Hand-over after the visit to the furniture retailer

They want a slant-front secretary desk with a glazed bookcase on top, for people who work at home in an older house and want papers out of sight by evening. They expect to sell 40 a year.

- Room: under a 2,400 mm ceiling, in an alcove 1,250 mm wide; at most 610 mm deep when shut, handles included.
- Writing: surface 720 to 770 mm high, at least 900 x 500 mm when open, and level within 1.5 degrees. Over a 450 mm chair seat there must be 120 mm for the thighs.
- Leaning: 250 N on the front edge of the open surface must neither break the desk nor tip it, even before it is fixed to the wall.
- Papers: A3 sheets lying flat, and sorted places for C6 letters and pens. Both areas must lock. Anything that pulls out should move with 30 N or less with 8 kg in it.
- Books: 2.5 m of them, up to 230 mm tall and 200 mm deep. A 25 kg row may sag a shelf by 3 mm.
- Moving: 75 kg at most, carried by two people. It will be pushed along the floor, and a foot will catch.
- Homes are heated, with 35 to 60% humidity over the year; everything must work in every season.
- Families want it secured to the wall, which has studs at 406 mm centres.
- It joins dark red-brown period furniture with turned and carved work. No modern fitting may show from the front, open or shut.
- Price: under 5,000 euros from the workshop.

The maker is a small cabinet shop with saws, planers, presses, a CNC router, a spray room and a lathe that takes 650 mm. It buys from timber and sheet merchants, glaziers, ironmongers, upholstery suppliers, metalworkers and laser cutters.

**Design reasoning**

The hard demands are 250 N on the edge of a surface that hangs in front of the desk, solid wood that changes size with the seasons, and a tall load of books over slim legs. I start with the lid, because it sets most of the frame.

**Where 250 N on the lid goes**

The lid alone gives 366 mm of flat surface, so it has to open flush with a fixed writing board to reach 500. I hinge it at the board's front edge and lean it at 53 degrees. The slope uses 223 mm of a 520 mm deep frame and leaves 297 for the bookcase, its doors and a moulding. The lid swings 127 degrees to lie level.

Brass stays could hold it. A stay fixed 150 mm from the hinge must lift 250 x 381/150 = 635 N, which is 900 N along a stay at 45 degrees, all on small wood screws. I choose two pull-out bars (lopers) under the lid, which work by bearing on wood. Drawn 290 mm, a bar reaches 288 mm past the frame and keeps 206 inside. With the load on one corner, its tip carries 250 x 381/287 = 332 N, and the front rail under it 332 x 494/206 = about 800 N. Pulling the bar out to the lid's edge would leave only 112 mm inside and raise that to 250 x 494/112 = 1,100 N.

The bars are quartersawn cherry, 24 x 105.5 mm on edge, so bending is only about 2 MPa. The rail's 48 x 22 mm tenon, less its two dowel holes, has 800/956 = 0.8 MPa of shear. Felt on the bars saves the lid's varnish. A dowel through each bar meets the back of an upright and ends the stroke.

The bars share their level with one long drawer, so neither costs extra height. The stack is a 22 mm rail, 107 mm of opening and a 22 mm board: the rail's underside is at 589 mm and the writing surface at 740.

**Boards that move**

Between 35 and 60% humidity, cherry moves about 1.1% across its grain. With upright grain, the 388 mm sides would push the posts 4.3 mm apart and shift the drawer's stops and lock. I run their grain from post to post, so the depth stays fixed and the height moves instead. Only a 74 mm tenon at each end is glued; higher up, a dry tongue slides in the rear post.

The desk top then rises and falls by 392 x 1.1% = 4.3 mm. I leave 4.5 mm under it, over the back and pigeonholes, and as much between the rear posts and the bookcase; the lid has 3.6 mm at its upper shoulder. The writing board is fixed at the front and has 6 mm behind it for about 5 mm of swelling. The lid's panel slides in two end pieces, glued only in the middle.

**A leg longer than the lathe**

The rear corners are over a metre tall and the lathe takes 650 mm, so each corner is a 566 mm turned leg under a square post. If the desk is pushed with its shelves empty and one foot catches, I take friction at 0.45: 90 kg x 9.81 x 0.45 = 400 N, or 226 Nm at the joint. A 35 mm wooden spigot alone would see 54 MPa in bending, too near cherry's strength of about 85 for a knock. The spigot therefore only centres the leg, and an M16 rod, 140 mm into each piece in epoxy, takes the bending. On a 25 mm lever it pulls 9 kN: 58 MPa in the steel and 1.3 in the glue.

**The drawers**

Side-mounted ball-bearing slides would meet the 30 N, but they show when the drawer is open. I use waxed maple runners, which need more force. The drawer is 803 x 420 mm inside, with machine-cut half-blind dovetails. A turn button behind the front rail stops it after 340 mm, with 120 still in the desk; a quarter turn from below lets it out. Its plywood bottom is glued all round, to hold the back straight when it hits the button.

Behind the lid, a unit of 10 mm boards has three small drawers under six pigeonholes, each 159 wide, 181 high and 215 deep. It slides in whole and is screwed down from inside the drawer bays.

**Books behind glass**

The bookcase is a separate box, so that two people can carry it apart from the desk. Shelves 980 mm long, 226 deep and 20 thick sag 5 x 250 x 980³/(384 x 10,300 x 151,000) = 2.0 mm under 250 N. Filling the alcove would make them about 1,114 mm long and give 2.9 mm when new, so I stay narrower. They stand just below the doors' level glazing bars.

Each door has six 210 x 260 x 3 mm panes in clear silicone, with mitred beads behind them set in hide glue, so that a broken pane can be renewed. The left door has a bolt inside, and the right one latches to it.

**Materials and making**

Nearly all the wood on show is cherry, stained and varnished: it turns and carves cleanly and suits the colour. The price decides the rest: maple for hidden working parts, pine for the small drawers' sides and backs and the bookcase's top, plywood for backs and drawer bottoms, and router carving for the rope and bead mouldings. At 40 a year, saw, router and lathe need only jigs. That asks for round-ended mortises, tenon roots with the cutter's radius, and hollows that a ball cutter reaches. Glass, hinges, locks, latch, bolt, brackets, dowels, rods and screws are bought; the escutcheons are laser-cut brass.

Assembly begins with the two ends, each a side with its posts and legs. Rails, runners, uprights, writing board, back and top join them. Lopers, pigeonholes, drawers and lid follow. The bookcase is glued up, set on the desk, held by six screws through its bottom, and given its doors. The wall brackets go on last, on site.

**Against the brief**

- Room: met, at 2,158 high, 1,116 wide over the cornice and 554 deep over the drawer knobs.
- Writing height and thigh room: met, at 740 and 139 mm.
- Writing surface: met, about 1,020 x 598 mm.
- Level: met. Play at the bar's tail and under the lid gives (1.5 x 288/206 + 1)/287 = 0.6 degrees, and about 0.9 in a dry season, or 1.1 with the writing board's play in its housings.
- 250 N on the edge: strength met by calculation in the bars and the front rail. The hinge screws, lifted with 332 - 250 = 82 N, and the writing board, with 800 - 332 = 468 N over a bar's tail, have still to be calculated. I estimate that it tips at about 450 N without wall brackets; to be tested.
- A3, C6, pens and both locks: met. A3 sheets (420 x 297 mm) lie flat in the long drawer, C6 letters (162 x 114) fit the pigeonholes and pens the small drawers; lid and long drawer lock.
- Pull of 30 N: missed. I estimate up to 26 N for the empty long drawer, but 25 rising to about 70 N with 8 kg in it. It must run on ball-bearing slides hidden under its bottom, whose fit has to be worked out. At a friction of 0.2, a small drawer with 8 kg needs 0.2 x 8.7 x 9.81 = 17 N until half drawn, but about 50 at three quarters: also missed, so it needs a stop at half its depth.
- Books: met, with 2.94 m of shelf, at least 258 mm high and 226 deep.
- Sag: missed in the long run. It is 2.0 mm when new, but creep of 60%, as Eurocode 5 takes for solid wood indoors, brings it to 3.2. The shelves must be 22 mm thick, which gives 2.4; this is to be tested.
- Mass: missed. I estimate 90 kg, about 35 of it the bookcase, which lifts off after its wall screws and the six joining screws are drawn. The desk alone is about 55 kg: may the buyer's 75 kg count for each part?
- A caught foot: the leg and its joint meet it by calculation, with the shelves empty; the frame is to be tested.
- Seasons: met by calculation, narrowly, with 4.3 mm of movement in 4.5 at the top and about 0.7 in 0.8 at the writing board. The sides' housings move in height there, while the front posts hold the board still, and the 0.1 mm of a close fit would be 0.6 too little. The housings therefore leave 0.8 mm of play above and below it, to be tested; that tilts the lid 0.8 x 288/206/287 = 0.2 degrees more, 1.1 at most. In dry months the lid's lip may stand up to 2.6 mm off the top.
- Wall: met. Two brackets fixed 812 mm apart in the workshop would reach studs only where the desk can be centred on one, and the alcove leaves just 67 mm each way for that. They are therefore screwed to the bookcase's top on site, at the studs: the 980 mm top always spans two. The model shows them for a desk centred on a stud. Their slots allow 4.75 mm up and down.
- Look: met. Rods and brackets are out of sight from the front, but from close by one can look up into the bookcase and see the cornice's screws and washers. Steel ones would look modern there, so the washers are brass cups and the screws slotted brass, like all the screws on show.
- Price: not costed; parts and hours must be priced before release. The hidden woods, plywood and router carving serve it.

Some weak spots remain. Nothing makes the user draw the bars before lowering the lid. It could drop on the user's knees, so the lid's key, which is also its pull, carries a tag that says to draw both bars and shut the bookcase doors first. A tag only warns, so the danger stays open: I have to design a catch that holds the lid until both bars are out. The lid clears the bookcase doors only while they are shut, and the long drawer is meant to be used with the lid up. The lid can strike an open door: its edge rises to 740 + 382 = 1,122 mm and the door begins at 1,098, so it hits the 80 mm bottom rail and not the panes. A hard pull may dent the hidden edge of the rail under the turn button; the new slides' own stops must take that pull.

The long drawer's ball-bearing slides, the small drawers' stops, the thicker shelves, the lid's catch and its tagged key are not in the model that follows yet. I hold back its release for them, for the open calculations and the costing, and until the buyer has answered on the mass.

design.py (build123d, millimetres) builds the pieces and their assembly, and ends with product, the parts list, where each made piece names the folder of its shop programs. Part 1 of 2:

FILE: design.py
"""Slant-front secretary with glazed bookcase, in cherry."""
from math import cos, radians, sin, tan

from build123d import *


# Wide panels are glued up from boards and all edges are eased by sanding; they are drawn whole and sharp

# Joinery
FIT = 0.1  # play on each side of a glued joint
CORNER = 4  # radius that the router leaves in mortises and at the roots of tenons
MOVE = 3  # room for a wide board to swell
HOUSING, TENON, TENON_L = 8, 8, 26
DOWEL, DOWEL_L, PEG, PEG_L = 8, 40, 6, 18

# Desk; heights count from the top of the turned legs
WIDTH, DEPTH, LEG = 1070, 520, 566
POST, BOARD = 66, 22
RAIL_Z, WRITE_Z, TOP_Z = 23, 174, 492
RUN_Z, UNDER_Z = RAIL_Z + BOARD, WRITE_Z - BOARD
WALL, INNER, REAR = WIDTH / 2 - BOARD, WIDTH / 2 - POST, DEPTH - POST
# The lathe takes 650, so leg and post are two pieces: a spigot centres them, and an M16 rod set in epoxy takes the bending
SPIGOT, SPIGOT_L, ROD, ROD_L, ROD_HOLE = 35, 18, 16, 280, 16.27  # the hole takes a 41/64 inch drill
TENON_Z, TONGUE_Z, SIDE_TENON, SIDE_TENON_L = (63, 137), (200, 440), 10, 24  # the sides' joints with the posts
POST_PEG_L, POST_PEG_IN, POST_PEG_ZS, POST_PEG_SLOT = 60, 11, (100, 410), 16  # driven blind from inside
SETTLE = 4.5  # room under the desk top, which rises and falls with the sides by 4.3 in a year
WRITE_MOVE = 6  # room behind the writing board and the gallery that it carries, which swell toward the back
WRITE_PLAY = 0.8  # room above and below the writing board in the sides' housings, which rise and fall by 0.7 in a year
TOP_TONGUE, TOP_DOWEL = (285, 440), (WALL - 4, 255)
RAIL_W, LAP, RAIL_TENON, RAIL_TENON_L, DOWEL_YS = 90, 20, (9, 57), 16, (17, 49)
BACK_Y, BACK_T, BACK_GROOVE = 496, 12, 10
UPRIGHT, CHANNEL, SLIDE = 26, 25, 0.5
UPRIGHT_X, LOPER_X = INNER - CHANNEL - UPRIGHT / 2, INNER - CHANNEL / 2
STUB_X, STUB_Y, STUB_L = (-5, 5), (26, 58), 12  # the uprights' tenons
RUNNER_W, RUNNER_L, GUIDE_H = 75, DEPTH - 2 * (RAIL_W - LAP) - SLIDE, 45
SWELL, FELT_GAP = 1.5, 1  # room over a loper and over its felt
LOPER_Y, LOPER_H, STROKE = 2, UNDER_Z - RUN_Z - SWELL, 290
LOPER_STOP = (POST + STROKE + DOWEL / 2 - LOPER_Y, 80)
FELT_T, FELT_L = 2, 280  # stands proud of the wood
FELT_Z = UNDER_Z - RUN_Z - FELT_GAP - FELT_T

# Turnings: diameter, height and the radius that rounds this corner
LEG_SHAPE = [(0, 0, 0), (45, 0, 16), (52, 27, 40), (31, 57, 35), (73, 95, 35), (35, 122, 7), (68, 142, 12), (43, 162, 25),
             (41, 185, 200), (67, 365, 900), (63, 427, 45), (53, 441, 1), (70, 452, 9), (55, 463, 3), (66, 495, 4),
             (51, 504, 4), (61, 508, 3), (61, 512, 3), (57, 514.5, 1), (62, 517, 4), (62, 523, 4), (58, 525.5, 1),
             (63, 528, 4), (63, 534, 4), (59, 536.5, 1), (63, 539, 4), (63, LEG, 0)]
SCRIBES, SCRIBE_W = [(43.5, 37), (55.5, 104), (55, 151)], 0.8  # root diameter and height of the fine lines
KNOB_SHAPE = [(30, 0, 0), (30, 2, 0), (20, 6, 4), (20, 14, 3), (48, 19, 4), (48, 28, 6), (22, 34, 35), (0, 34, 0)]
SMALL_KNOB_SHAPE = [(16, 0, 0), (16, 1, 0), (11, 4, 2), (11, 9, 2), (25, 12, 4), (25, 21, 6), (9, 24, 10), (0, 24, 0)]
SMALL_KNOB_H = SMALL_KNOB_SHAPE[-1][1]
KNOB_SPIGOT, SMALL_KNOB_SPIGOT = (12, 18), (8, 10)

# Lid, in its own frame: the origin on the hinge pin, y up the slope, z out of the desk
SLOPE, LID_W, LID_L, LID_END = 53, 1040, 381, 66
REBATE, SHOULDER, LID_ROUND, PIN_GAP = 12, 367.5, 5, 1.2
LID_GAP, BOLT_PLAY = 3.6, (0.6, 3)  # room for the top to sink: at the lid's shoulder, and behind and before the lock's bolt
PANEL_X, LID_HINGE_X = LID_W / 2 - LID_END, 414
LID_TONGUE, LID_PEGS, PEG_SLOT = (26, 342), (60, 184, 308), 11
LID = Pos(0, -PIN_GAP, WRITE_Z) * Rot(SLOPE, 0, 0)
SLOPE_Z = WRITE_Z + (REBATE + PIN_GAP * sin(radians(SLOPE))) / cos(radians(SLOPE))
TOP_Y = (TOP_Z - SLOPE_Z) / tan(radians(SLOPE))

# Drawer
GAP, DRAWER_D, KNOB_X = 1.5, 460, 316
DRAWER_W, DRAWER_H = 2 * (INNER - CHANNEL - UPRIGHT - GAP), UNDER_Z - RUN_Z - GAP
DRAWER_SIDE, DRAWER_BACK, BOTTOM_T, BOTTOM_Z, GROOVE = 15, 18, 6, 14, 5
SIDE_H, BACK_CLEAR = DRAWER_H - 1, 2  # the sides' height, and the room under the back
TAIL_W, TAIL_L, TAIL_T, TAIL_ANGLE, TAIL_R, TAIL_ROOT = 20, 12, 13, 8, 6.2, 3  # machine-cut half-blind dovetails
TAIL_PITCH = 36
TAIL_ZS = [BOTTOM_Z + BOTTOM_T / 2 + k * TAIL_PITCH for k in range(3)]  # the lowest covers the ends of the bottom's groove
BUTTON_W, BUTTON_T, BUTTON_UP, BUTTON_SCREW = 20, 12, 10, (3.5, 35)  # the turn button that stops the drawn drawer
BUTTON = Pos(0, RAIL_W, BOARD / 2) * Rot(90, 180, 0)  # on the rear edge of the front rail
DRAWER_OUT = DRAWER_D - DRAWER_BACK - RAIL_W - BUTTON_T

# Gallery
THIN, DADO, GALLERY_W, GALLERY_D, GALLERY_BACK, BAY_H = 10, 3, 2 * (WALL - SLIDE), 215, 4, 80
GALLERY_H, GALLERY_X = TOP_Z - BOARD - WRITE_Z - SETTLE, (GALLERY_W - THIN) / 2
GALLERY_Y = REAR - WRITE_MOVE - GALLERY_BACK - GALLERY_D
BAY_W = 2 * GALLERY_X / 3
BAY_XS, WALL_XS = [k * BAY_W for k in (-1, 0, 1)], [k * BAY_W / 2 for k in (-3, -1, 1, 3)]
GALLERY_SCREWS = [(x, 25) for x in BAY_XS]
TRAY_W, TRAY_H, TRAY_END, TRAY_SIDE, TRAY_PLY = BAY_W - THIN - 2, BAY_H - 1, 12, 8, 4

# Bookcase; heights count from the desk top, depths from the case's front edge
CASE_W, CASE_D, CASE_H, CASE_T = 1020, 256, 1072, 20
CASE_X = CASE_W / 2 - CASE_T
SHELF_ZS, SHELF_Y = (345, 623), 12
PANEL_Y, PANEL_T, PANEL_LAP = 239, 9, 10
CASE_SCREWS = [(x, y) for x in (-440, 0, 440) for y in (40, 200)]
CORNICE_Z, STEP, CROWN = 1011, (25, 42), (48, 89)  # projection and height of the two steps
CORNICE_SCREWS, CORNICE_SLOT = [(y, CORNICE_Z + 14) for y in (36, 186)], (10, 5.8)  # the rear one slides in a slot
BRACKET_W, BRACKET_L, BRACKET_H, BRACKET_T = 20, 60, 25, 2  # anti-tip angles behind the cornice
BRACKET_X, BRACKET_HOLES = 406, [(0, -50), (0, -30)]  # drawn for a desk centred on a stud; drilled and screwed on site, at the studs
WALL_HOLE, WALL_HOLE_Z = 5.5, 13  # the slot for the wall screw
LISTEL, LOBE_R = 3, 11  # the flat under a carving, and the height of its beads or strands
BEADS = dict(pitch=25.6, reach=15.5, slant=0, width=13)
LOWER_ROPE = dict(pitch=23, reach=26, slant=27, width=16)
UPPER_ROPE = dict(LOWER_ROPE, pitch=27, reach=28, slant=25)

# Doors, in their own frame: x to the right, y up, z from the back face to the front
DOOR_Z, DOOR_H, DOOR_GAP = 40, 922, 1
STILE, MEETING, TOP_RAIL, BOTTOM_RAIL = 45, 34, 44, 80
BAR, STICK, QUIRK, OVOLO, MITRE_GAP = 6, 6, 1.5, 5, 0.2
OPEN_W, OPEN_H = CASE_W / 2 - DOOR_GAP - STILE - MEETING, DOOR_H - TOP_RAIL - BOTTOM_RAIL
LIGHT_W, LIGHT_H = (OPEN_W - BAR) / 2, (OPEN_H - 2 * BAR) / 3
LIGHT_XS, LIGHT_YS = [k * (LIGHT_W + BAR) / 2 for k in (-1, 1)], [k * (LIGHT_H + BAR) for k in (-1, 0, 1)]
BAR_YS, OPEN_Y = [k * (LIGHT_H + BAR) / 2 for k in (-1, 1)], BOTTOM_RAIL + OPEN_H / 2
HALF, GLASS = BOARD / 2, 3
GLAZING = 5  # width of the beads behind the panes
PEG_IN, PEG_YS, DOOR_HINGE_YS = 15, (29, 64, DOOR_H - 25), (145, DOOR_H - 126)
STOP_W, STOP_T, STOP_LAP, STOP_X = 60, 12, 12, 70  # the blocks that the doors shut against
STOP_H = DOOR_Z + STOP_LAP - CASE_T
BEAD_W, BEAD_R, BEAD_QUIRK = 6, 3, 2

# Hardware: 38 mm brass butts, 60 mm half-mortise locks, cupboard latch and door bolt
HINGE_L, LEAF_W, LEAF_T, HINGE_PIN, LEAF_HOLES = 38, 19, 2, 2, [(-11, 12), (11, 12)]
PLATE, LOCK_W, LOCK_H, LOCK_BOX, LOCK_T, THROW = 1.5, 60, 48, (30, 38), 10, 8
LOCK_HOLES, BOLT_W, BOLT_T = [(-23, -25), (23, -25)], 16, 3
ESCUTCHEON, KEY_Y = 22, -28
LATCH_Y, LATCH_X, LATCH_H = 486, 13, 25
LATCH_HOLES, KEEPER_HOLES = [(27, -8), (27, 8)], [(-9.5, -6.5), (-9.5, 6.5)]
CATCH_X, CATCH_HOLES, CATCH_LIFT = -DOOR_GAP - MEETING / 2, [(-8, 95), (8, 120)], 14
HINGE_SCREW, SMALL_SCREW, CASE_SCREW, GALLERY_SCREW = (3, 16), (2.5, 12), (4, 40), (3, 25)
KNOB_SCREW, BRACKET_SCREW, CORNICE_SCREW, WASHER = (3.5, 45), (4, 16), (4, 40), (14, 3)  # the cup washer's diameter and height

UPWARD = (Align.CENTER, Align.CENTER, Align.MIN)
UNDERSIDE = Rot(0, 180, 0)


def both(half):
    return -half, half


def wider(span, by=FIT):
    return span[0] - by, span[1] + by


def about(middle, size):
    return middle - size / 2, middle + size / 2


def block(x, y, z, r=0, on=Plane.XY, mode=Mode.ADD):
    """A rectangle between the limits x and y of a plane, with corner radius r, extruded between the limits z."""
    with BuildSketch(on.offset(z[0])) as sketch, Locations((sum(x) / 2, sum(y) / 2)):
        RectangleRounded(x[1] - x[0], y[1] - y[0], r) if r else Rectangle(x[1] - x[0], y[1] - y[0])
    extrude(sketch.sketch, z[1] - z[0], mode=mode)


def recess(x, y, z, r=0, on=Plane.XY):
    block(x, y, z, r, on, Mode.SUBTRACT)


def prism(corners, z, on=Plane.XY, mode=Mode.ADD):
    with BuildSketch(on.offset(z[0])) as sketch:
        Polygon(*corners, align=None)
    extrude(sketch.sketch, z[1] - z[0], dir=on.z_dir, mode=mode)


def rounds(points, d, z, on=Plane.XY, mode=Mode.ADD):
    with BuildSketch(on.offset(z[0])) as sketch, Locations(*points):
        Circle(d / 2)
    extrude(sketch.sketch, z[1] - z[0], mode=mode)


def holes(points, d, z, on=Plane.XY):
    rounds(points, d, z, on, Mode.SUBTRACT)


def pilots(points, screw, head):
    """Pilot holes for wood screws whose heads lie in the plane at head."""
    holes(points, round(0.7 * screw[0], 1), (-screw[1] - 0.7, 0), Plane(head))


def countersinks(points, screw, head, depth):
    with Locations(head), Locations(*points):
        CounterSinkHole(screw[0] / 2 + 0.25, screw[0] + 0.1, depth, 90)


def tenon(at, width, length, z):
    """A tenon along x of the place at, with the router's radius at its root."""
    with BuildSketch(Plane(at).offset(z[0])) as sketch:
        Rectangle(length, width + 2 * CORNER, align=(Align.MIN, Align.CENTER))
        with Locations(*[(length, y) for y in both(width / 2 + CORNER)]):
            SlotOverall(2 * length, 2 * CORNER, mode=Mode.SUBTRACT)
    extrude(sketch.sketch, z[1] - z[0])


def hinge_seat(leaf, play=SLIDE):
    """In a door or the lid, the fixed leaf swings in the seat too, and needs a running fit."""
    recess(both(HINGE_L / 2 + play), (-LEAF_W, LEAF_W + play), both(LEAF_T), CORNER, Plane(leaf))
    pilots(LEAF_HOLES, HINGE_SCREW, leaf)


def lock_seat(edge):
    """Recesses for a lock in the inner face, and for its escutcheon in the outer one."""
    on = Plane(Pos(0, edge))
    recess(both(LOCK_W / 2 + FIT), (-LOCK_H - FIT, 10), (0, PLATE), CORNER, on)
    recess(both(LOCK_BOX[0] / 2 + FIT), (-LOCK_BOX[1] - FIT, 10), (0, LOCK_T), CORNER, on)
    pilots(LOCK_HOLES, SMALL_SCREW, Pos(0, edge) * UNDERSIDE)
    holes([(0, KEY_Y)], ESCUTCHEON, (BOARD - PLATE, BOARD), on)
    holes([(0, KEY_Y)], 16, (0, BOARD), on)


def bolt_mortise(lock, behind, before, beyond=2):
    recess(both(BOLT_W / 2 + 3), (-PLATE - BOLT_T - before, behind - PLATE), (0, THROW + beyond), 2, Plane(lock * Rot(-90, 0, 0)))


def handed(piece, mirrored):
    return mirror(piece.part, Plane.YZ) if mirrored else piece.part


def board(x, y, z):
    with BuildPart() as piece:
        block(x, y, z)
    return piece.part


def rod(d, length):
    with BuildPart() as piece:
        rounds([(0, 0)], d, (0, length))
    return piece.part


def outline(shape):
    """Half the outline of a turning: x is the radius, y the height."""
    with BuildLine() as line:
        FilletPolyline([(d / 2, z) for d, z, _ in shape], radius=[r for *_, r in shape[1:-1]])
    return line.line


def turning(shape):
    with BuildSketch(Plane.XZ) as section:
        add(make_face([*outline(shape).edges(), *Wire.make_polygon(closing(shape), close=False).edges()], mode=Mode.PRIVATE))
    revolve(section.sketch, Axis.Z)


def closing(shape):
    (d0, z0, _), (d1, z1, _) = shape[0], shape[-1]
    return list(dict.fromkeys([(d1 / 2, z1), (0, z1), (0, z0), (d0 / 2, z0)]))


# ---- Desk frame

def make_leg():
    with BuildPart() as leg:
        turning(LEG_SHAPE)
        rounds([(0, 0)], SPIGOT - FIT, (LEG, LEG + SPIGOT_L))
        holes([(0, 0)], ROD_HOLE, about(LEG, ROD_L))
        for d, z in SCRIBES:
            with BuildSketch(Plane.XY.offset(z)):
                Circle(POST)
                Circle(d / 2, mode=Mode.SUBTRACT)
            extrude(amount=SCRIBE_W, mode=Mode.SUBTRACT)
    return leg.part


def post_joints(face, peg_y, rear):
    """The leg's socket, and the mortises for the rail and for the side, which meets the post at y = face."""
    with Locations((POST / 2, POST / 2)):
        Cylinder(SPIGOT / 2, SPIGOT_L + 1, align=UPWARD, mode=Mode.SUBTRACT)
        with Locations((0, 0, SPIGOT_L + 1)):
            Cone(SPIGOT / 2, 0, 0.3 * SPIGOT, align=UPWARD, mode=Mode.SUBTRACT)
    holes([(POST / 2, POST / 2)], ROD_HOLE, (0, ROD_L / 2 + 2))
    cheeks, depth = wider((BOARD - SIDE_TENON, BOARD)), about(-face, 2 * SIDE_TENON_L + 2)
    recess(cheeks, wider(TENON_Z), depth, on=Plane.XZ)
    holes([(x, z) for x in cheeks for z in wider(TENON_Z, FIT - CORNER)], 2 * CORNER, depth, Plane.XZ)  # clear the corners, so that the tenon bears
    if rear:
        recess(cheeks, wider(TONGUE_Z, 2 * CORNER + MOVE), depth, CORNER, Plane.XZ)
    holes([(peg_y, z) for z in POST_PEG_ZS[:1 + rear]], DOWEL, (POST - POST_PEG_L - 1, POST), Plane.YZ)
    recess(wider(RAIL_TENON, CORNER), wider((RAIL_Z, RUN_Z)), about(POST, 2 * RAIL_TENON_L + 2), CORNER, Plane.YZ)
    holes([(y, RAIL_Z + HALF) for y in DOWEL_YS], DOWEL, about(POST - RAIL_TENON_L, DOWEL_L + 2), Plane.YZ)


def make_front_post(right=False):
    with BuildPart() as post:
        prism([(0, 0), (POST, 0), (POST, SLOPE_Z + POST * tan(radians(SLOPE))), (0, SLOPE_Z)], (0, POST), Plane.YZ)
        recess((BOARD, POST), (0, POST), (WRITE_Z, TOP_Z))
        fillet(post.edges().filter_by(Axis.Z).group_by(Axis.X)[-1].sort_by(Axis.Y)[-1], CORNER)
        post_joints(POST, POST - POST_PEG_IN, rear=False)
        holes([(y, UNDER_Z + HALF) for y in DOWEL_YS], DOWEL, about(POST, DOWEL_L + 2), Plane.YZ)
    return handed(post, right)


def make_rear_post(right=False):
    with BuildPart() as post:
        block((0, POST), (0, POST), (0, TOP_Z - SETTLE))
        fillet(post.edges().filter_by(Axis.Z).group_by(Axis.X)[-1].sort_by(Axis.Y)[0], CORNER)
        post_joints(0, POST_PEG_IN, rear=True)
        groove = wider((BACK_Y - REAR, BACK_Y - REAR + BACK_T))
        recess(groove, wider((RUN_Z, TOP_Z - BOARD), CORNER), (POST - BACK_GROOVE - 1, POST), CORNER, Plane.YZ)
    return handed(post, right)


def make_desk_side(right=False):
    """Joined boards whose grain runs from post to post. Only the two low tenons are glued and pegged; the shoulders are dry, and the tongue slides on its peg."""
    with BuildPart() as side:
        knee, cheeks, deep = SLOPE_Z + POST * tan(radians(SLOPE)), (BOARD - SIDE_TENON, BOARD), (BOARD - HOUSING, BOARD)
        prism([(POST, RAIL_Z), (REAR, RAIL_Z), (REAR, TOP_Z), (TOP_Y, TOP_Z), (POST, knee)], (0, BOARD), Plane.YZ)
        block(wider((POST, REAR), SIDE_TENON_L), TENON_Z, cheeks, on=Plane.YZ)
        holes([(y, z) for y in wider((POST, REAR), CORNER) for z in TENON_Z], 2 * CORNER, cheeks, Plane.YZ)  # room for the cutter at the roots
        holes([(y, POST_PEG_ZS[0]) for y in wider((POST, REAR), POST_PEG_IN)], DOWEL, cheeks, Plane.YZ)
        tenon(Plane.YZ.location * Pos(REAR, sum(TONGUE_Z) / 2), TONGUE_Z[1] - TONGUE_Z[0], SIDE_TENON_L, cheeks)
        recess(about(REAR + POST_PEG_IN, DOWEL + FIT), about(POST_PEG_ZS[1], POST_PEG_SLOT), cheeks, DOWEL / 2, Plane.YZ)
        recess(deep, (POST, REAR), wider((UNDER_Z, WRITE_Z), WRITE_PLAY))
        recess((TOP_TONGUE[0] - 3 * CORNER, DEPTH), wider((TOP_Z - BOARD, TOP_Z - HALF)), deep, CORNER, Plane.YZ)
        holes([(TOP_DOWEL[1], TOP_Z - HALF)], DOWEL, about(WIDTH / 2 - TOP_DOWEL[0], DOWEL_L + 2), Plane.YZ)
    return handed(side, right)


def make_desk_back():
    return board(both(INNER + BACK_GROOVE), (0, BACK_T), (0, TOP_Z - BOARD - RUN_Z - SETTLE))


def post_notches(y, room):
    """Clears the front or the rear posts, whose innermost edges are rounded to suit."""
    for x in both(INNER + POST):
        recess(about(x, 2 * POST), about(y, 2 * (POST + room)), (0, BOARD), CORNER)


def end_dowels(end, ys):
    for x in both(end):
        holes([(y, HALF) for y in ys], DOWEL, about(x, DOWEL_L + 2), Plane.YZ)


def stub_mortises(z):
    for x in both(UPRIGHT_X):
        recess(wider((x + STUB_X[0], x + STUB_X[1])), wider(STUB_Y), about(z, 2 * STUB_L + 2), CORNER)


def make_desk_top():
    """Dowelled to the sides at the front; behind that, its tongues carry the bookcase and hold it down, and slide in their grooves."""
    with BuildPart() as top:
        lid = Pos(0, 0, BOARD - TOP_Z) * LID
        prism([(TOP_Y - BOARD / tan(radians(SLOPE)), 0), (DEPTH, 0), (DEPTH, BOARD), (TOP_Y, BOARD)], both(WALL), Plane.YZ)
        recess(both(WIDTH), (0, SHOULDER + LID_GAP), both(BOARD), on=Plane(lid))
        post_notches(DEPTH, MOVE)
        for k in both(1):
            tenon(Pos(k * WALL, sum(TOP_TONGUE) / 2) * Rot(0, 0, 90 - k * 90), TOP_TONGUE[1] - TOP_TONGUE[0], HOUSING - FIT, (0, HALF))
        end_dowels(TOP_DOWEL[0], TOP_DOWEL[1:])
        bolt_mortise(lid * Pos(0, SHOULDER), *BOLT_PLAY, LID_GAP)
        pilots(CASE_SCREWS, CASE_SCREW, Pos(0, DEPTH - CASE_D, BOARD + CASE_T))
    return top.part


def make_writing_board():
    """Dowelled to the front posts; it lies dry in the sides' housings, and swells toward the back."""
    with BuildPart() as shelf:
        block(both(WALL + HOUSING - FIT), (0, BACK_Y - WRITE_MOVE), (0, BOARD))
        post_notches(0, SLIDE)
        post_notches(DEPTH, WRITE_MOVE)
        end_dowels(INNER, DOWEL_YS)
        stub_mortises(0)
        pilots(GALLERY_SCREWS, GALLERY_SCREW, Pos(0, GALLERY_Y, BOARD + THIN))
        bolt_mortise(Pos(0, BOARD, -GAP) * Rot(90, 0, 0), GAP, GAP)
        for x in both(LID_HINGE_X):
            hinge_seat(Pos(x, -PIN_GAP, BOARD), FIT)
    return shelf.part

def make_rail(front=True):
    """Its tenons bear the load from the lopers; two dowels in each go on into the post, and take the pull."""
    with BuildPart() as rail:
        block(both(INNER), (0, RAIL_W), (0, BOARD))
        block(both(INNER + RAIL_TENON_L), RAIL_TENON, (0, BOARD))
        end_dowels(INNER + RAIL_TENON_L, DOWEL_YS)
        for x in both(INNER):
            recess(about(x, 2 * (RUNNER_W + FIT)), about(RAIL_W, 2 * LAP), (HALF, BOARD), CORNER)
        if front:
            stub_mortises(BOARD)
            pilots([(0, 0)], BUTTON_SCREW, BUTTON * Pos(0, 0, BUTTON_T))
    return rail.part


def make_upright():
    with BuildPart() as upright:
        block(both(UPRIGHT / 2), (0, POST), (0, UNDER_Z - RUN_Z))
        block(STUB_X, STUB_Y, wider((0, UNDER_Z - RUN_Z), STUB_L), CORNER)
    return upright.part


def make_runner():
    with BuildPart() as runner:
        block(both(RUNNER_W / 2), (0, RUNNER_L), (HALF, BOARD), CORNER)
        block(both(RUNNER_W / 2), (LAP, RUNNER_L - LAP), (0, HALF))
    return runner.part


def make_guide():
    return board(both(UPRIGHT / 2), (0, RUNNER_L), (0, GUIDE_H))


def make_drawer_stop():
    return board(both(30), (0, BOARD), (0, BOARD))

def make_turn_button():
    """Stands up behind the front rail and catches the drawer's back. Its screw keeps it stiff; a quarter turn from below lets the drawer out."""
    with BuildPart() as button:
        block(both(BUTTON_W / 2), (-BUTTON_W / 2, HALF + BUTTON_UP), (0, BUTTON_T), CORNER)
        countersinks([(0, 0)], BUTTON_SCREW, Pos(0, 0, BUTTON_T), BUTTON_T)
    return button.part


def make_loper():
    """Quartersawn. Its stop is driven in dry, and is pulled through the drawer's opening to take the loper out."""
    with BuildPart() as loper:
        block(both(CHANNEL / 2 - SLIDE), (0, BACK_Y - LOPER_Y), (0, LOPER_H))
        recess(both(CHANNEL), (0, FELT_L), (FELT_Z, LOPER_H))
        pilots([(0, LOPER_H / 2)], KNOB_SCREW, Rot(90, 0, 0) * Pos(0, 0, SMALL_KNOB_H))
        holes([LOPER_STOP], DOWEL - 3 * FIT, both(CHANNEL), Plane.YZ)
    return loper.part


def make_felt():
    return board(both(CHANNEL / 2 - SLIDE), (0, FELT_L), (0, FELT_T))


def make_knob(shape=KNOB_SHAPE, spigot=KNOB_SPIGOT):
    with BuildPart() as knob:
        turning(shape)
        rounds([(0, 0)], spigot[0] - FIT, (-spigot[1], 0))
    return knob.part


def make_small_knob():
    return make_knob(SMALL_KNOB_SHAPE, SMALL_KNOB_SPIGOT)


def make_loper_knob():
    with BuildPart() as knob:
        turning(SMALL_KNOB_SHAPE)
        countersinks([(0, 0)], KNOB_SCREW, Pos(0, 0, SMALL_KNOB_H), SMALL_KNOB_H)
    return knob.part


def make_peg():
    return rod(PEG - FIT, PEG_L)


# ---- Lid

def make_lid_panel():
    """Pegged tight in the middle; the outer pegs stand in slots, so that it can swell and shrink."""
    with BuildPart() as panel:
        block(both(PANEL_X), (PIN_GAP, LID_L), (0, BOARD))
        fillet(panel.edges().filter_by(Axis.X).group_by(Axis.Z)[-1], LID_ROUND)
        recess(both(PANEL_X), (SHOULDER, LID_L), (0, REBATE))
        for k in both(1):
            at = Pos(k * PANEL_X, sum(LID_TONGUE) / 2) * Rot(0, 0, 90 - k * 90)
            tenon(at, LID_TONGUE[1] - LID_TONGUE[0], TENON_L, about(HALF, TENON))
            holes([(k * (PANEL_X + TENON_L / 2), LID_PEGS[1])], PEG, (0, BOARD))
            for y in LID_PEGS[::2]:
                recess(about(k * (PANEL_X + TENON_L / 2), PEG + FIT), about(y, PEG_SLOT), (0, BOARD), PEG / 2)
            hinge_seat(Pos(k * LID_HINGE_X, 0) * UNDERSIDE)
        lock_seat(SHOULDER)
    return panel.part


def make_lid_end(left=False):
    with BuildPart() as end:
        block((0, LID_END), (PIN_GAP, LID_L), (0, BOARD))
        fillet(end.edges().group_by(Axis.Z)[-1].sort_by(Axis.X)[1:], LID_ROUND)
        recess((0, LID_END), (SHOULDER, LID_L), (0, REBATE))
        recess((WALL - 1 - PANEL_X, LID_END), (0, LID_L), (0, REBATE))
        recess(wider(LID_TONGUE, 3 * CORNER), wider(about(HALF, TENON)), (0, TENON_L + 1), CORNER, Plane.YZ)
        holes([(TENON_L / 2, y) for y in LID_PEGS], PEG, (0, PEG_L))
    return handed(end, left)


def make_escutcheon():
    with BuildPart() as escutcheon:
        with BuildSketch():
            Circle(ESCUTCHEON / 2 - FIT)
            with Locations((0, 3.5)):
                Circle(3.5, mode=Mode.SUBTRACT)
            RectangleRounded(4, 14, 1, mode=Mode.SUBTRACT)
        extrude(amount=PLATE)
    return escutcheon.part


# ---- Drawer; its boards have their inner faces at z = 0

def dovetails(places, play, mode):
    """Tails or their sockets, widest at the places; each is rounded behind, as the dovetail cutter leaves it."""
    for at in places:
        with BuildSketch(Plane(at)) as tip:
            RectangleRounded(2 * (TAIL_T + play), TAIL_W + 2 * play, TAIL_R + play - FIT)
        extrude(tip.sketch, -TAIL_L, taper=TAIL_ANGLE, mode=mode)


def drawer_end(thickness, height):
    block(both(DRAWER_W / 2), height, (0, thickness))
    dovetails([Pos(x, y, TAIL_L) for x in both(DRAWER_W / 2) for y in TAIL_ZS], FIT, Mode.SUBTRACT)
    mouths = [e for e in edges().group_by(Axis.Z)[0] if FIT < DRAWER_W / 2 - abs(e.center().X) < DRAWER_SIDE]
    fillet(mouths, TAIL_ROOT)
    recess(both(DRAWER_W / 2), wider((BOTTOM_Z, BOTTOM_Z + BOTTOM_T)), (0, GROOVE))


def make_drawer_front():
    with BuildPart() as front:
        drawer_end(BOARD, (1, DRAWER_H))
        lock_seat(DRAWER_H)
        holes([(x, DRAWER_H / 2) for x in both(KNOB_X)], KNOB_SPIGOT[0], (BOARD - KNOB_SPIGOT[1], BOARD))
    return front.part


def make_drawer_back():
    with BuildPart() as back:
        drawer_end(DRAWER_BACK, (BACK_CLEAR, SIDE_H))
    return back.part


DRAWER_IN = DRAWER_D - BOARD - DRAWER_BACK


def make_drawer_side():
    """Its tails are cut with the board lying flat, so their roots are round, and the sockets' mouths are rounded to suit."""
    with BuildPart() as side:
        block(both(DRAWER_IN / 2), (0, SIDE_H), (0, DRAWER_SIDE))
        dovetails([Pos(k * (DRAWER_IN / 2 + TAIL_L), y, DRAWER_SIDE) * Rot(0, k * 90, 0) for k in both(1) for y in TAIL_ZS], 0, Mode.ADD)
        split(bisect_by=Plane.XY.offset(DRAWER_SIDE), keep=Keep.BOTTOM)
        fillet([e for e in side.edges() if e.is_interior], TAIL_ROOT)
        recess(both(DRAWER_D / 2), wider((BOTTOM_Z, BOTTOM_Z + BOTTOM_T)), (0, GROOVE))
    return side.part


def make_drawer_bottom():
    """Plywood, glued into its grooves all round, so that it holds the back straight against the turn button."""
    return board(both(DRAWER_W / 2 - DRAWER_SIDE + GROOVE - SLIDE), wider((0, DRAWER_IN), GROOVE - SLIDE), (0, BOTTOM_T))


# ---- Gallery

def gallery_board(half, over=(), under=()):
    block(both(half), (0, GALLERY_D), (0, THIN))
    for xs, z in (over, THIN), (under, 0):
        for x in xs:
            recess(about(x, THIN + 2 * FIT), (0, GALLERY_D), about(z, 2 * DADO))


def make_gallery_top():
    with BuildPart() as top:
        gallery_board(GALLERY_W / 2, under=BAY_XS + WALL_XS)
    return top.part


def make_gallery_bottom():
    with BuildPart() as bottom:
        gallery_board(GALLERY_W / 2, over=WALL_XS)
        countersinks(GALLERY_SCREWS, GALLERY_SCREW, Pos(0, 0, THIN), THIN)
    return bottom.part


def make_gallery_back():
    return board(both(GALLERY_W / 2), (0, GALLERY_BACK), (0, GALLERY_H))


def make_gallery_shelf():
    with BuildPart() as shelf:
        gallery_board((BAY_W - THIN) / 2 + DADO, over=[0])
    return shelf.part


def make_gallery_wall(partition=False):
    with BuildPart() as wall:
        block(both(THIN / 2), both(GALLERY_D / 2), (-DADO, GALLERY_H - 2 * THIN + DADO))
        for x in both(THIN / 2) if partition else [THIN / 2]:
            recess(about(x, 2 * DADO), both(GALLERY_D), wider((BAY_H, BAY_H + THIN)))
    return wall.part


def make_divider():
    height = GALLERY_H - 3 * THIN - BAY_H
    with BuildPart() as divider:
        block(both(THIN / 2), (0, GALLERY_D), wider((0, height), DADO))
        holes([(-60, height / 2)], 180, both(THIN), Plane.YZ)  # a scoop for the fingers
    return divider.part


TRAY_GROOVE = (2 * TRAY_PLY - FIT, 3 * TRAY_PLY + FIT)


def make_small_drawer_end(front=True):
    with BuildPart() as end:
        block(both(TRAY_W / 2), (0, TRAY_H), (0, TRAY_END))
        recess(both(TRAY_W / 2), TRAY_GROOVE, (0, TRAY_PLY))
        for x in both(TRAY_W / 2):
            recess(about(x, 2 * TRAY_SIDE), (0, TRAY_H), (0, TRAY_SIDE))
        if front:
            holes([(0, TRAY_H / 2)], SMALL_KNOB_SPIGOT[0], (0, TRAY_END))
    return end.part


def make_small_drawer_side():
    with BuildPart() as side:
        block(both(GALLERY_D / 2 - TRAY_END + TRAY_SIDE), (0, TRAY_H), (0, TRAY_SIDE))
        recess(both(GALLERY_D / 2), TRAY_GROOVE, (0, TRAY_PLY))
    return side.part


def make_small_drawer_bottom():
    lip = TRAY_PLY - SLIDE
    return board(both(TRAY_W / 2 - TRAY_SIDE + lip), both(GALLERY_D / 2 - TRAY_END + lip), (0, TRAY_PLY))


# ---- Bookcase

PANEL_GROOVE = wider((PANEL_Y, PANEL_Y + PANEL_T))
CASE_LEAF = Location(Plane((-LEAF_T, -LEAF_T, 0), x_dir=(0, 0, -1), z_dir=(0, -1, 0)))


def make_case_side(right=False):
    with BuildPart() as side:
        block((0, CASE_T), (0, CASE_D), (0, CASE_H))
        deep = (CASE_T - HOUSING, CASE_T)
        for z in CASE_T - HOUSING, CASE_H - CASE_T:
            recess(deep, (0, CASE_D), wider((z, z + HOUSING)))
        recess(deep, PANEL_GROOVE, (0, CASE_H))
        for z in SHELF_ZS:
            recess((SHELF_Y + CORNER, PANEL_GROOVE[1]), wider((z, z + CASE_T)), deep, CORNER, Plane.YZ)
        front, rear = CORNICE_SCREWS
        holes([front], 4.5, (0, CASE_T), Plane.YZ)
        recess(*map(about, rear, CORNICE_SLOT), (0, CASE_T), CORNICE_SLOT[1] / 2 - FIT / 2, Plane.YZ)
        for z in DOOR_HINGE_YS:
            pilots(LEAF_HOLES, HINGE_SCREW, Pos(0, 0, DOOR_Z + z) * CASE_LEAF)
    return handed(side, right)


def make_case_board(bottom=True):
    """Its tongues lock into housings across the sides. The outer face is at z = 0."""
    with BuildPart() as piece:
        block(both(CASE_X), (0, CASE_D), (0, CASE_T))
        block(both(CASE_X + HOUSING - FIT), (0, CASE_D), (CASE_T - HOUSING, CASE_T))
        recess(both(CASE_W), PANEL_GROOVE, (CASE_T - HOUSING, CASE_T))
        if bottom:
            countersinks(CASE_SCREWS, CASE_SCREW, Pos(0, 0, CASE_T), CASE_T)
        else:
            for x in both(BRACKET_X):
                pilots(BRACKET_HOLES, BRACKET_SCREW, Pos(x, CASE_D, -BRACKET_T) * UNDERSIDE)
    return piece.part


def make_shelf():
    depth = PANEL_Y - SHELF_Y - 1
    with BuildPart() as shelf:
        block(both(CASE_X), (0, depth), (0, CASE_T))
        for k in both(1):
            tenon(Pos(k * CASE_X, depth / 2) * Rot(0, 0, 90 - k * 90), depth - 6 * CORNER, HOUSING - FIT, (0, CASE_T))
    return shelf.part


def make_backboard():
    """Veneered plywood; the two are lapped and glued in the middle, and glued in their grooves all round."""
    with BuildPart() as back:
        block((SLIDE - CASE_X - HOUSING, PANEL_LAP / 2), both(PANEL_T / 2), (0, CASE_H - 2 * (CASE_T - HOUSING) - SLIDE))
        recess((-PANEL_LAP / 2 - 2, PANEL_LAP), (0, PANEL_T), (0, CASE_H))
    return back.part


def make_frieze():
    with BuildPart() as frieze:
        block(both(CASE_W / 2), (0, BOARD), (0, CASE_H - DOOR_Z - DOOR_H - GAP))
        fillet(frieze.edges().group_by(Axis.Z)[0].sort_by(Axis.Y)[0], BEAD_R)
        recess(both(CASE_W), (0, BEAD_QUIRK), (BEAD_W, BEAD_W + BEAD_QUIRK))
    return frieze.part


def make_base_rail():
    return board(both(CASE_W / 2), (0, BOARD), (0, DOOR_Z - GAP))


def make_door_stop():
    return board(both(STOP_W / 2), (0, STOP_T), (0, STOP_H))


# ---- Mouldings run along x and stand out toward +y; a side run has its mitre at x = 0

def run_length(run, out=0):
    return CASE_W + 2 * out if run == "front" else CASE_D + BOARD + out


def mitres(run, length, width, z):
    prism([(0, 0), (length, 0), (length + width * (run == "front"), width), (-width, width)], z, mode=Mode.INTERSECT)


def make_cornice(run):
    length = run_length(run)
    with BuildPart() as cornice:
        prism([(0, 0), (STEP[0], 0), STEP, (CROWN[0], STEP[1]), CROWN, (0, CROWN[1])], wider((0, length), CROWN[0]), Plane.YZ)
        mitres(run, length, CROWN[0], (0, CROWN[1]))
        if run != "front":
            pilots([(BOARD + y, z - CORNICE_Z) for y, z in CORNICE_SCREWS], CORNICE_SCREW, Pos(0, -CASE_T - WASHER[1]) * Rot(90, 0, 0))
    return handed(cornice, run == "right")


def carving(run, length, pitch, reach, slant, width):
    """A row of oval lobes on a flat strip: straight ones are beads, slanted ones a rope."""
    with BuildPart() as lobe:
        with BuildSketch():
            Ellipse(reach, LOBE_R)
            split(bisect_by=Plane.XZ)
        revolve(axis=Axis.X)
    with BuildPart() as quarter:
        add(Pos(0, 0, LISTEL) * Rot(0, 0, -slant) * Rot(-90, 0, 0) * lobe.part)
        block(both(pitch), (0, width), (LISTEL, LISTEL + 2 * LOBE_R), mode=Mode.INTERSECT)
    with BuildPart() as strip:
        block(wider((0, length), width), (0, width), (0, LISTEL))
        with Locations((length / 2, 0)), GridLocations(pitch, 0, 2 * int((length / 2 + width) / pitch) + 3, 1):
            add(quarter.part)
        mitres(run, length, width, (0, LISTEL + 2 * LOBE_R))
    return handed(strip, run == "right")


def make_beading(run):
    return carving(run, run_length(run), **BEADS)


def make_lower_rope(run):
    return mirror(carving(run, run_length(run), **LOWER_ROPE), Plane.XY)


def make_upper_rope(run):
    return mirror(carving(run, run_length(run, STEP[0]), **UPPER_ROPE), Plane.XY)


# ---- Doors

def sticking(at, centres, length):
    """The moulded lips that hold the panes: along x of the place at, toward its +y, mitred at both ends."""
    with BuildPart() as lip:
        with BuildSketch(Plane.XY.offset(HALF)):
            Trapezoid(length - 2 * MITRE_GAP, STICK, 45, align=(Align.CENTER, Align.MIN))
        extrude(amount=HALF - QUIRK)
        fillet(lip.edges().group_by(Axis.Z)[-1].sort_by(Axis.Y)[-1], OVOLO)
    with Locations(*[at * Pos(c, 0) for c in centres]):
        add(lip.part)


def bar_sockets(at, centres):
    for c in centres:
        recess(about(c, BAR + 2 * FIT), both(STICK + FIT), (0, HALF), BAR / 2, Plane(at))


def rail_tenon(height):
    """Where a rail's tenon lies, from the rail's inner edge."""
    return 2 * CORNER + 1, height - 2 * CORNER - 6


def stile(width):
    """The inner edge is at x = 0, and the panes are toward +x."""
    block((-width, 0), (0, DOOR_H), (0, BOARD))
    edge = Pos(0, OPEN_Y) * Rot(0, 0, -90)
    sticking(edge, LIGHT_YS, LIGHT_H)
    bar_sockets(edge, BAR_YS)
    top, bottom = [DOOR_H - TOP_RAIL + y for y in rail_tenon(TOP_RAIL)], sorted(BOTTOM_RAIL - y for y in rail_tenon(BOTTOM_RAIL))
    for span in top, bottom:
        recess(wider(span, 2 * CORNER), wider(about(HALF, TENON)), (-TENON_L - 1, 0), CORNER, Plane.YZ)
    holes([(-PEG_IN, y) for y in PEG_YS], PEG, (BOARD - PEG_L, BOARD))


def make_hinge_stile(right=False):
    with BuildPart() as piece:
        stile(STILE)
        recess((-STILE, CASE_T + 1 - STILE), (0, DOOR_H), (0, SLIDE))  # so that the door doesn't bind on the case side
        for y in DOOR_HINGE_YS:
            hinge_seat(Pos(-STILE - LEAF_T, y, LEAF_T) * Rot(0, 0, -90) * UNDERSIDE)
    return handed(piece, right)


def make_meeting_stile_left():
    with BuildPart() as piece:
        stile(MEETING)
        pilots([(-x - DOOR_GAP - MEETING, LATCH_Y + y) for x, y in KEEPER_HOLES], SMALL_SCREW, Pos(0, 0, BOARD + PLATE))
        pilots([(-x, y) for x, y in CATCH_HOLES], SMALL_SCREW, Pos(-MEETING / 2, 0, -PLATE) * UNDERSIDE)
    return handed(piece, True)


def make_meeting_stile_right():
    with BuildPart() as piece:
        stile(MEETING)
        fillet(piece.edges().group_by(Axis.X)[0].sort_by(Axis.Z)[-1], BEAD_R)
        recess((BEAD_W - MEETING, BEAD_W - MEETING + BEAD_QUIRK), (0, DOOR_H), (BOARD - BEAD_QUIRK, BOARD))
        pilots([(x - DOOR_GAP - MEETING, LATCH_Y + y) for x, y in LATCH_HOLES], SMALL_SCREW, Pos(0, 0, BOARD + PLATE))
    return piece.part


def door_rail(height, pegs):
    """The inner edge is at y = 0, and the panes are toward +y."""
    near, far = rail_tenon(height)
    with BuildPart() as rail:
        block(both(OPEN_W / 2), (-height, 0), (0, BOARD))
        sticking(Pos(), LIGHT_XS, LIGHT_W)
        bar_sockets(Pos(), [0])
        for k in both(1):
            tenon(Pos(k * OPEN_W / 2, -(near + far) / 2) * Rot(0, 0, 90 - k * 90), far - near, TENON_L, about(HALF, TENON))
        holes([(x, -y) for x in both(OPEN_W / 2 + PEG_IN) for y in pegs], PEG, (0, BOARD))
    return rail.part


def make_top_rail():
    return door_rail(TOP_RAIL, [PEG_YS[2] - DOOR_H + TOP_RAIL])


def make_bottom_rail():
    return door_rail(BOTTOM_RAIL, [BOTTOM_RAIL - y for y in PEG_YS[:2]])


def glazing_bar(length, lights, light, crossings, halved):
    with BuildPart() as bar:
        block(both(length / 2 - FIT), both(BAR / 2), (HALF, BOARD))
        block(both(length / 2 + STICK), both(BAR / 2), (0, HALF), BAR / 2 - FIT)
        for turn in 0, 180:
            sticking(Rot(0, 0, turn) * Pos(0, BAR / 2), lights, light)
        for x in crossings:
            recess(about(x, BAR + 2 * FIT), both(BAR / 2), halved)
    return bar.part


def make_upright_bar():
    return glazing_bar(OPEN_H, LIGHT_YS, LIGHT_H, BAR_YS, (0, HALF))


def make_level_bar():
    return glazing_bar(OPEN_W, LIGHT_XS, LIGHT_W, [0], (HALF, BOARD))

def make_glazing_bead(light):
    """Set in hide glue, so that it can be eased out to renew a pane. Its back is at y = 0."""
    with BuildPart() as bead:
        with BuildSketch():
            Trapezoid(light - 2 * FIT, GLAZING, 45, align=(Align.CENTER, Align.MIN))
        extrude(amount=HALF - GLASS)
    return bead.part


# ---- Bought parts

def make_pane():
    return board(both(LIGHT_W / 2 - 1), both(LIGHT_H / 2 - 1), (HALF - GLASS, HALF))


def make_dowel(length=DOWEL_L):
    return rod(DOWEL - FIT, length)


def make_leg_rod():
    with BuildPart() as stud:
        rounds([(0, 0)], ROD, (-ROD_L, 0))
    return stud.part


def make_screw(d, length):
    with BuildPart() as screw:
        turning([(0, -length, 0), (d, 1.2 * d - length, 0), (d, -d / 2, 0), (2 * d, 0, 0)])
    return screw.part


def make_washer():
    with BuildPart() as washer:
        rounds([(0, 0)], WASHER[0], (0, WASHER[1]))
        countersinks([(0, 0)], CORNICE_SCREW, Pos(0, 0, WASHER[1]), WASHER[1])
    return washer.part

def make_wall_bracket():
    """Its upright leg is screwed to the wall on site, just snug and in the middle of the slot, so that the bookcase can rise and fall."""
    with BuildPart() as bracket:
        block(both(BRACKET_W / 2), (-BRACKET_L, 0), (0, BRACKET_T))
        block(both(BRACKET_W / 2), (-BRACKET_T, 0), (0, BRACKET_H))
        recess(both(WALL_HOLE / 2), about(WALL_HOLE_Z, WALL_HOLE + 2 * SETTLE), (0, BRACKET_T), WALL_HOLE / 2 - FIT / 2, Plane.XZ)
        countersinks(BRACKET_HOLES, BRACKET_SCREW, Pos(0, 0, BRACKET_T), BRACKET_T)
    return bracket.part


def make_hinge_leaf(outer):
    third = HINGE_L / 6
    with BuildPart() as leaf:
        block(both(HINGE_L / 2), (-LEAF_W, LEAF_W), (-LEAF_T, 0), CORNER)
        recess(both(HINGE_L), (-LEAF_W, LEAF_T + 0.2), (-LEAF_T, 0))
        for x in [(-HINGE_L / 2, -third), (third, HINGE_L / 2)] if outer else [both(third - FIT)]:
            rounds([(0, 0)], 2 * LEAF_T, x, Plane.YZ)
            block(x, (0, 2 * LEAF_T), (-LEAF_T, 0))
        holes([(0, 0)], HINGE_PIN - 0.01 if outer else HINGE_PIN + FIT, both(HINGE_L), Plane.YZ)
        countersinks(LEAF_HOLES, HINGE_SCREW, Pos(), LEAF_T)
    return leaf.part


def make_hinge_pin():
    return rod(HINGE_PIN, HINGE_L)


def lock_bolt(travel, play, mode):
    z = wider((PLATE, PLATE + BOLT_T), play)
    block(both(BOLT_W / 2 + play), (-18, travel), z, mode=mode)
    block(both(BOLT_W / 2 + 3 + play), (-18, -12 + travel), z, mode=mode)


def make_lock_case():
    with BuildPart() as case:
        block(both(LOCK_W / 2), (-LOCK_H, 10), (0, PLATE), CORNER)
        block(both(LOCK_BOX[0] / 2), (-LOCK_BOX[1], 10), (0, LOCK_T), CORNER)
        recess(both(LOCK_W), (0, 10), (0, LOCK_T))
        lock_bolt(THROW, FIT, Mode.SUBTRACT)
        holes([(0, KEY_Y)], 14, (PLATE, LOCK_T))
        countersinks(LOCK_HOLES, SMALL_SCREW, UNDERSIDE, PLATE)
    return case.part


def make_lock_bolt():
    with BuildPart() as bolt:
        lock_bolt(0, 0, Mode.ADD)
    return bolt.part


def make_latch_plate():
    with BuildPart() as plate:
        block((DOOR_GAP, DOOR_GAP + MEETING), both(LATCH_H / 2), (0, PLATE), 3)
        rounds([(DOOR_GAP + MEETING, 0)], 16, (0, PLATE))
        rounds([(LATCH_X, 0)], 5, (0, 9))
        rounds([(LATCH_X, 0)], 8, (7, 9))
        countersinks(LATCH_HOLES, SMALL_SCREW, Pos(0, 0, PLATE), PLATE)
    return plate.part


def make_latch_turn():
    with BuildPart() as turn:
        turning([(18, PLATE + FIT, 0), (18, 4, 0), (10, 5, 1), (10, 10, 1), (14, 12, 2), (13, 17, 3), (0, 18, 0)])
        block((-LATCH_X - 6, 0), both(3), (PLATE + FIT, 4))
        holes([(0, 0)], 5 + FIT, (0, 9))
        holes([(0, 0)], 8 + FIT, wider((7, 9)))
    return turn.part


def make_latch_keeper():
    with BuildPart() as keeper:
        prism([(-DOOR_GAP, -LATCH_H / 2), (-DOOR_GAP, LATCH_H / 2), (-10, 11), (-18, 2), (-18, -2), (-10, -11)], (0, PLATE))
        block((-6, -DOOR_GAP), (-6, 3), (0, 6))
        recess((-6, 0), both(3), (PLATE, 4 + FIT))
        countersinks(KEEPER_HOLES, SMALL_SCREW, Pos(0, 0, PLATE), PLATE)
    return keeper.part


def make_catch_case():
    with BuildPart() as case:
        block(both(12), (10, 130), (0, PLATE))
        block(both(5), (10, 130), (0, 6))
        recess(both(3.5 + FIT), (0, 110), (0, 4 + FIT))
        recess(both(2 + FIT), (58, 62 + CATCH_LIFT), (0, 6))
        countersinks(CATCH_HOLES, SMALL_SCREW, Pos(0, 0, PLATE), PLATE)
    return case.part


def make_catch_bolt():
    with BuildPart() as bolt:
        block(both(3.5), (2 - CATCH_LIFT, 90), (SLIDE, 4))
        rounds([(0, 60)], 4, (4, 10))
        rounds([(0, 60)], 10, (10, 14))
    return bolt.part


if __name__ == "__main__":
    desk = Pos(0, 0, LEG)
    lid = desk * LID
    case = desk * Pos(0, DEPTH - CASE_D, TOP_Z)
    doors = case * Pos(0, 0, DOOR_Z) * Rot(90, 0, 0)
    drawer = desk * Pos(0, 0, RUN_Z)
    gallery = desk * Pos(0, GALLERY_Y, WRITE_Z)
    FACING, BEHIND, ALONG_X = Rot(90, 0, 0), Rot(90, 180, 0), Rot(0, 90, 0)
    SIDES = Rot(0, 0, -90) * FACING, Rot(0, 0, 90) * FACING
    drawer_front = drawer * Pos(0, BOARD) * FACING
    lopers = [desk * Pos(x, LOPER_Y, RUN_Z) for x in both(LOPER_X)]
    legs = [Pos(x, y) for x in both(INNER + POST / 2) for y in (POST / 2, REAR + POST / 2)]
    dowel_seats = [*[(INNER + RAIL_TENON_L, y + dy, RAIL_Z) for y in (0, REAR) for dy in DOWEL_YS],
                   *[(INNER, y, UNDER_Z) for y in DOWEL_YS], (*TOP_DOWEL, TOP_Z - BOARD)]
    post_pegs = [(POST - POST_PEG_IN, POST_PEG_ZS[0]), *[(REAR + POST_PEG_IN, z) for z in POST_PEG_ZS]]
    loper_knobs = [at * Pos(0, 0, LOPER_H / 2) * FACING for at in lopers]
    cornice_seats = [case * Pos(k * CASE_X, y, z) * Rot(0, -k * 90, 0) for k in both(1) for y, z in CORNICE_SCREWS]
    brackets = [case * Pos(x, CASE_D, CASE_H) for x in both(BRACKET_X)]
    trays = [gallery * Pos(x, GALLERY_D / 2, THIN) for x in BAY_XS]
    rails = desk * Pos(0, 0, RAIL_Z), desk * Pos(0, DEPTH, RAIL_Z) * Rot(0, 0, 180)
    button = rails[0] * BUTTON
    openings = [doors * Pos(x, OPEN_Y) for x in both(DOOR_GAP + MEETING + OPEN_W / 2)]
    lights = [at * Pos(x, y) for at in openings for x in LIGHT_XS for y in LIGHT_YS]
    locks = lid * Pos(0, SHOULDER), drawer_front * Pos(0, DRAWER_H)
    latch, catch = doors * Pos(0, LATCH_Y, BOARD), doors * Pos(CATCH_X, 0) * UNDERSIDE
    door_leaves = [doors * Pos(k * (CASE_W / 2 + LEAF_T), y, LEAF_T) * Rot(0, 0, k * 90) for k in both(1) for y in DOOR_HINGE_YS]
    fixed_leaves = [desk * Pos(x, -PIN_GAP, WRITE_Z) for x in both(LID_HINGE_X)] + door_leaves
    moving_leaves = [at * UNDERSIDE for at in [lid * Pos(x, 0) for x in both(LID_HINGE_X)] + door_leaves]

    def runs(z, out=0):
        x, y = CASE_W / 2 + out, -BOARD - out
        return [case * Pos(k * x, y, z) * Rot(0, 0, turn) for k, turn in ((1, 180), (-1, 90), (1, -90))]

    def each(piece, places):
        return [at * piece for at in places]

    def screws(size, points, heads):
        return each(make_screw(*size), [at * Pos(*p) for at in heads for p in points])

    cornice, beading = runs(CORNICE_Z), runs(0)
    upper_rope = runs(CORNICE_Z + STEP[1], STEP[0])
    dowel, peg = make_dowel(), make_peg()
    assembly = Compound(children=[
        *each(make_leg(), legs),  # Leg
        *each(make_leg_rod(), [at * Pos(0, 0, LEG + ROD_L / 2) for at in legs]),  # Leg rod
        desk * Pos(-WIDTH / 2, 0) * make_front_post(),  # Left front post-1
        desk * Pos(WIDTH / 2, 0) * make_front_post(True),  # Right front post-1
        desk * Pos(-WIDTH / 2, REAR) * make_rear_post(),  # Left rear post-1
        desk * Pos(WIDTH / 2, REAR) * make_rear_post(True),  # Right rear post-1
        desk * Pos(-WIDTH / 2, 0) * make_desk_side(),  # Left desk side-1
        desk * Pos(WIDTH / 2, 0) * make_desk_side(True),  # Right desk side-1
        *each(make_dowel(POST_PEG_L), [desk * Pos(k * INNER, y, z) * Rot(0, k * 90, 0) for k in both(1) for y, z in post_pegs]),  # Post peg
        desk * Pos(0, BACK_Y, RUN_Z) * make_desk_back(),  # Desk back-1
        desk * Pos(0, 0, TOP_Z - BOARD) * make_desk_top(),  # Desk top-1
        desk * Pos(0, 0, UNDER_Z) * make_writing_board(),  # Writing board-1
        rails[0] * make_rail(),  # Front rail-1
        rails[1] * make_rail(False),  # Back rail-1
        *each(dowel, [desk * Pos(k * x - DOWEL_L / 2, y, z + HALF) * ALONG_X for k in both(1) for x, y, z in dowel_seats]),  # Dowel
        *each(make_upright(), [desk * Pos(x, 0, RUN_Z) for x in both(UPRIGHT_X)]),  # Upright
        *each(make_runner(), [desk * Pos(x, RAIL_W - LAP, RAIL_Z) for x in both(INNER - RUNNER_W / 2)]),  # Runner
        *each(make_guide(), [desk * Pos(k * x, RAIL_W - LAP, z) for k in both(1) for x, z in ((UPRIGHT_X, RUN_Z), (INNER + UPRIGHT / 2, RAIL_Z))]),  # Guide
        *each(make_drawer_stop(), [drawer * Pos(x, DRAWER_D) for x in both(KNOB_X)]),  # Drawer stop
        button * make_turn_button(),  # Turn button-1
        *screws(BUTTON_SCREW, [(0, 0, BUTTON_T)], [button]),  # Button screw
        *each(make_loper(), lopers),  # Loper
        *each(make_felt(), [at * Pos(0, 0, FELT_Z) for at in lopers]),  # Felt
        *each(dowel, [at * Pos(k * (CHANNEL / 2 - 1), *LOPER_STOP) * Rot(0, -k * 90, 0) for k, at in zip(both(1), lopers)]),  # Loper stop
        *each(make_loper_knob(), loper_knobs),  # Loper knob
        *screws(KNOB_SCREW, [(0, 0, SMALL_KNOB_H)], loper_knobs),  # Knob screw
        lid * make_lid_panel(),  # Lid panel-1
        lid * Pos(-PANEL_X, 0) * make_lid_end(True),  # Left lid end-1
        lid * Pos(PANEL_X, 0) * make_lid_end(),  # Right lid end-1
        *each(peg, [lid * Pos(x, y) for x in both(PANEL_X + TENON_L / 2) for y in LID_PEGS]),  # Peg
        drawer_front * make_drawer_front(),  # Drawer front-1
        drawer * Pos(0, DRAWER_D - DRAWER_BACK) * BEHIND * make_drawer_back(),  # Drawer back-1
        *each(make_drawer_side(), [drawer * Pos(x, BOARD + DRAWER_IN / 2) * turn for x, turn in zip(both(DRAWER_W / 2 - DRAWER_SIDE), SIDES)]),  # Drawer side
        drawer * Pos(0, BOARD, BOTTOM_Z) * make_drawer_bottom(),  # Drawer bottom-1

        *each(make_knob(), [drawer_front * Pos(x, DRAWER_H / 2, BOARD) for x in both(KNOB_X)]),  # Drawer knob
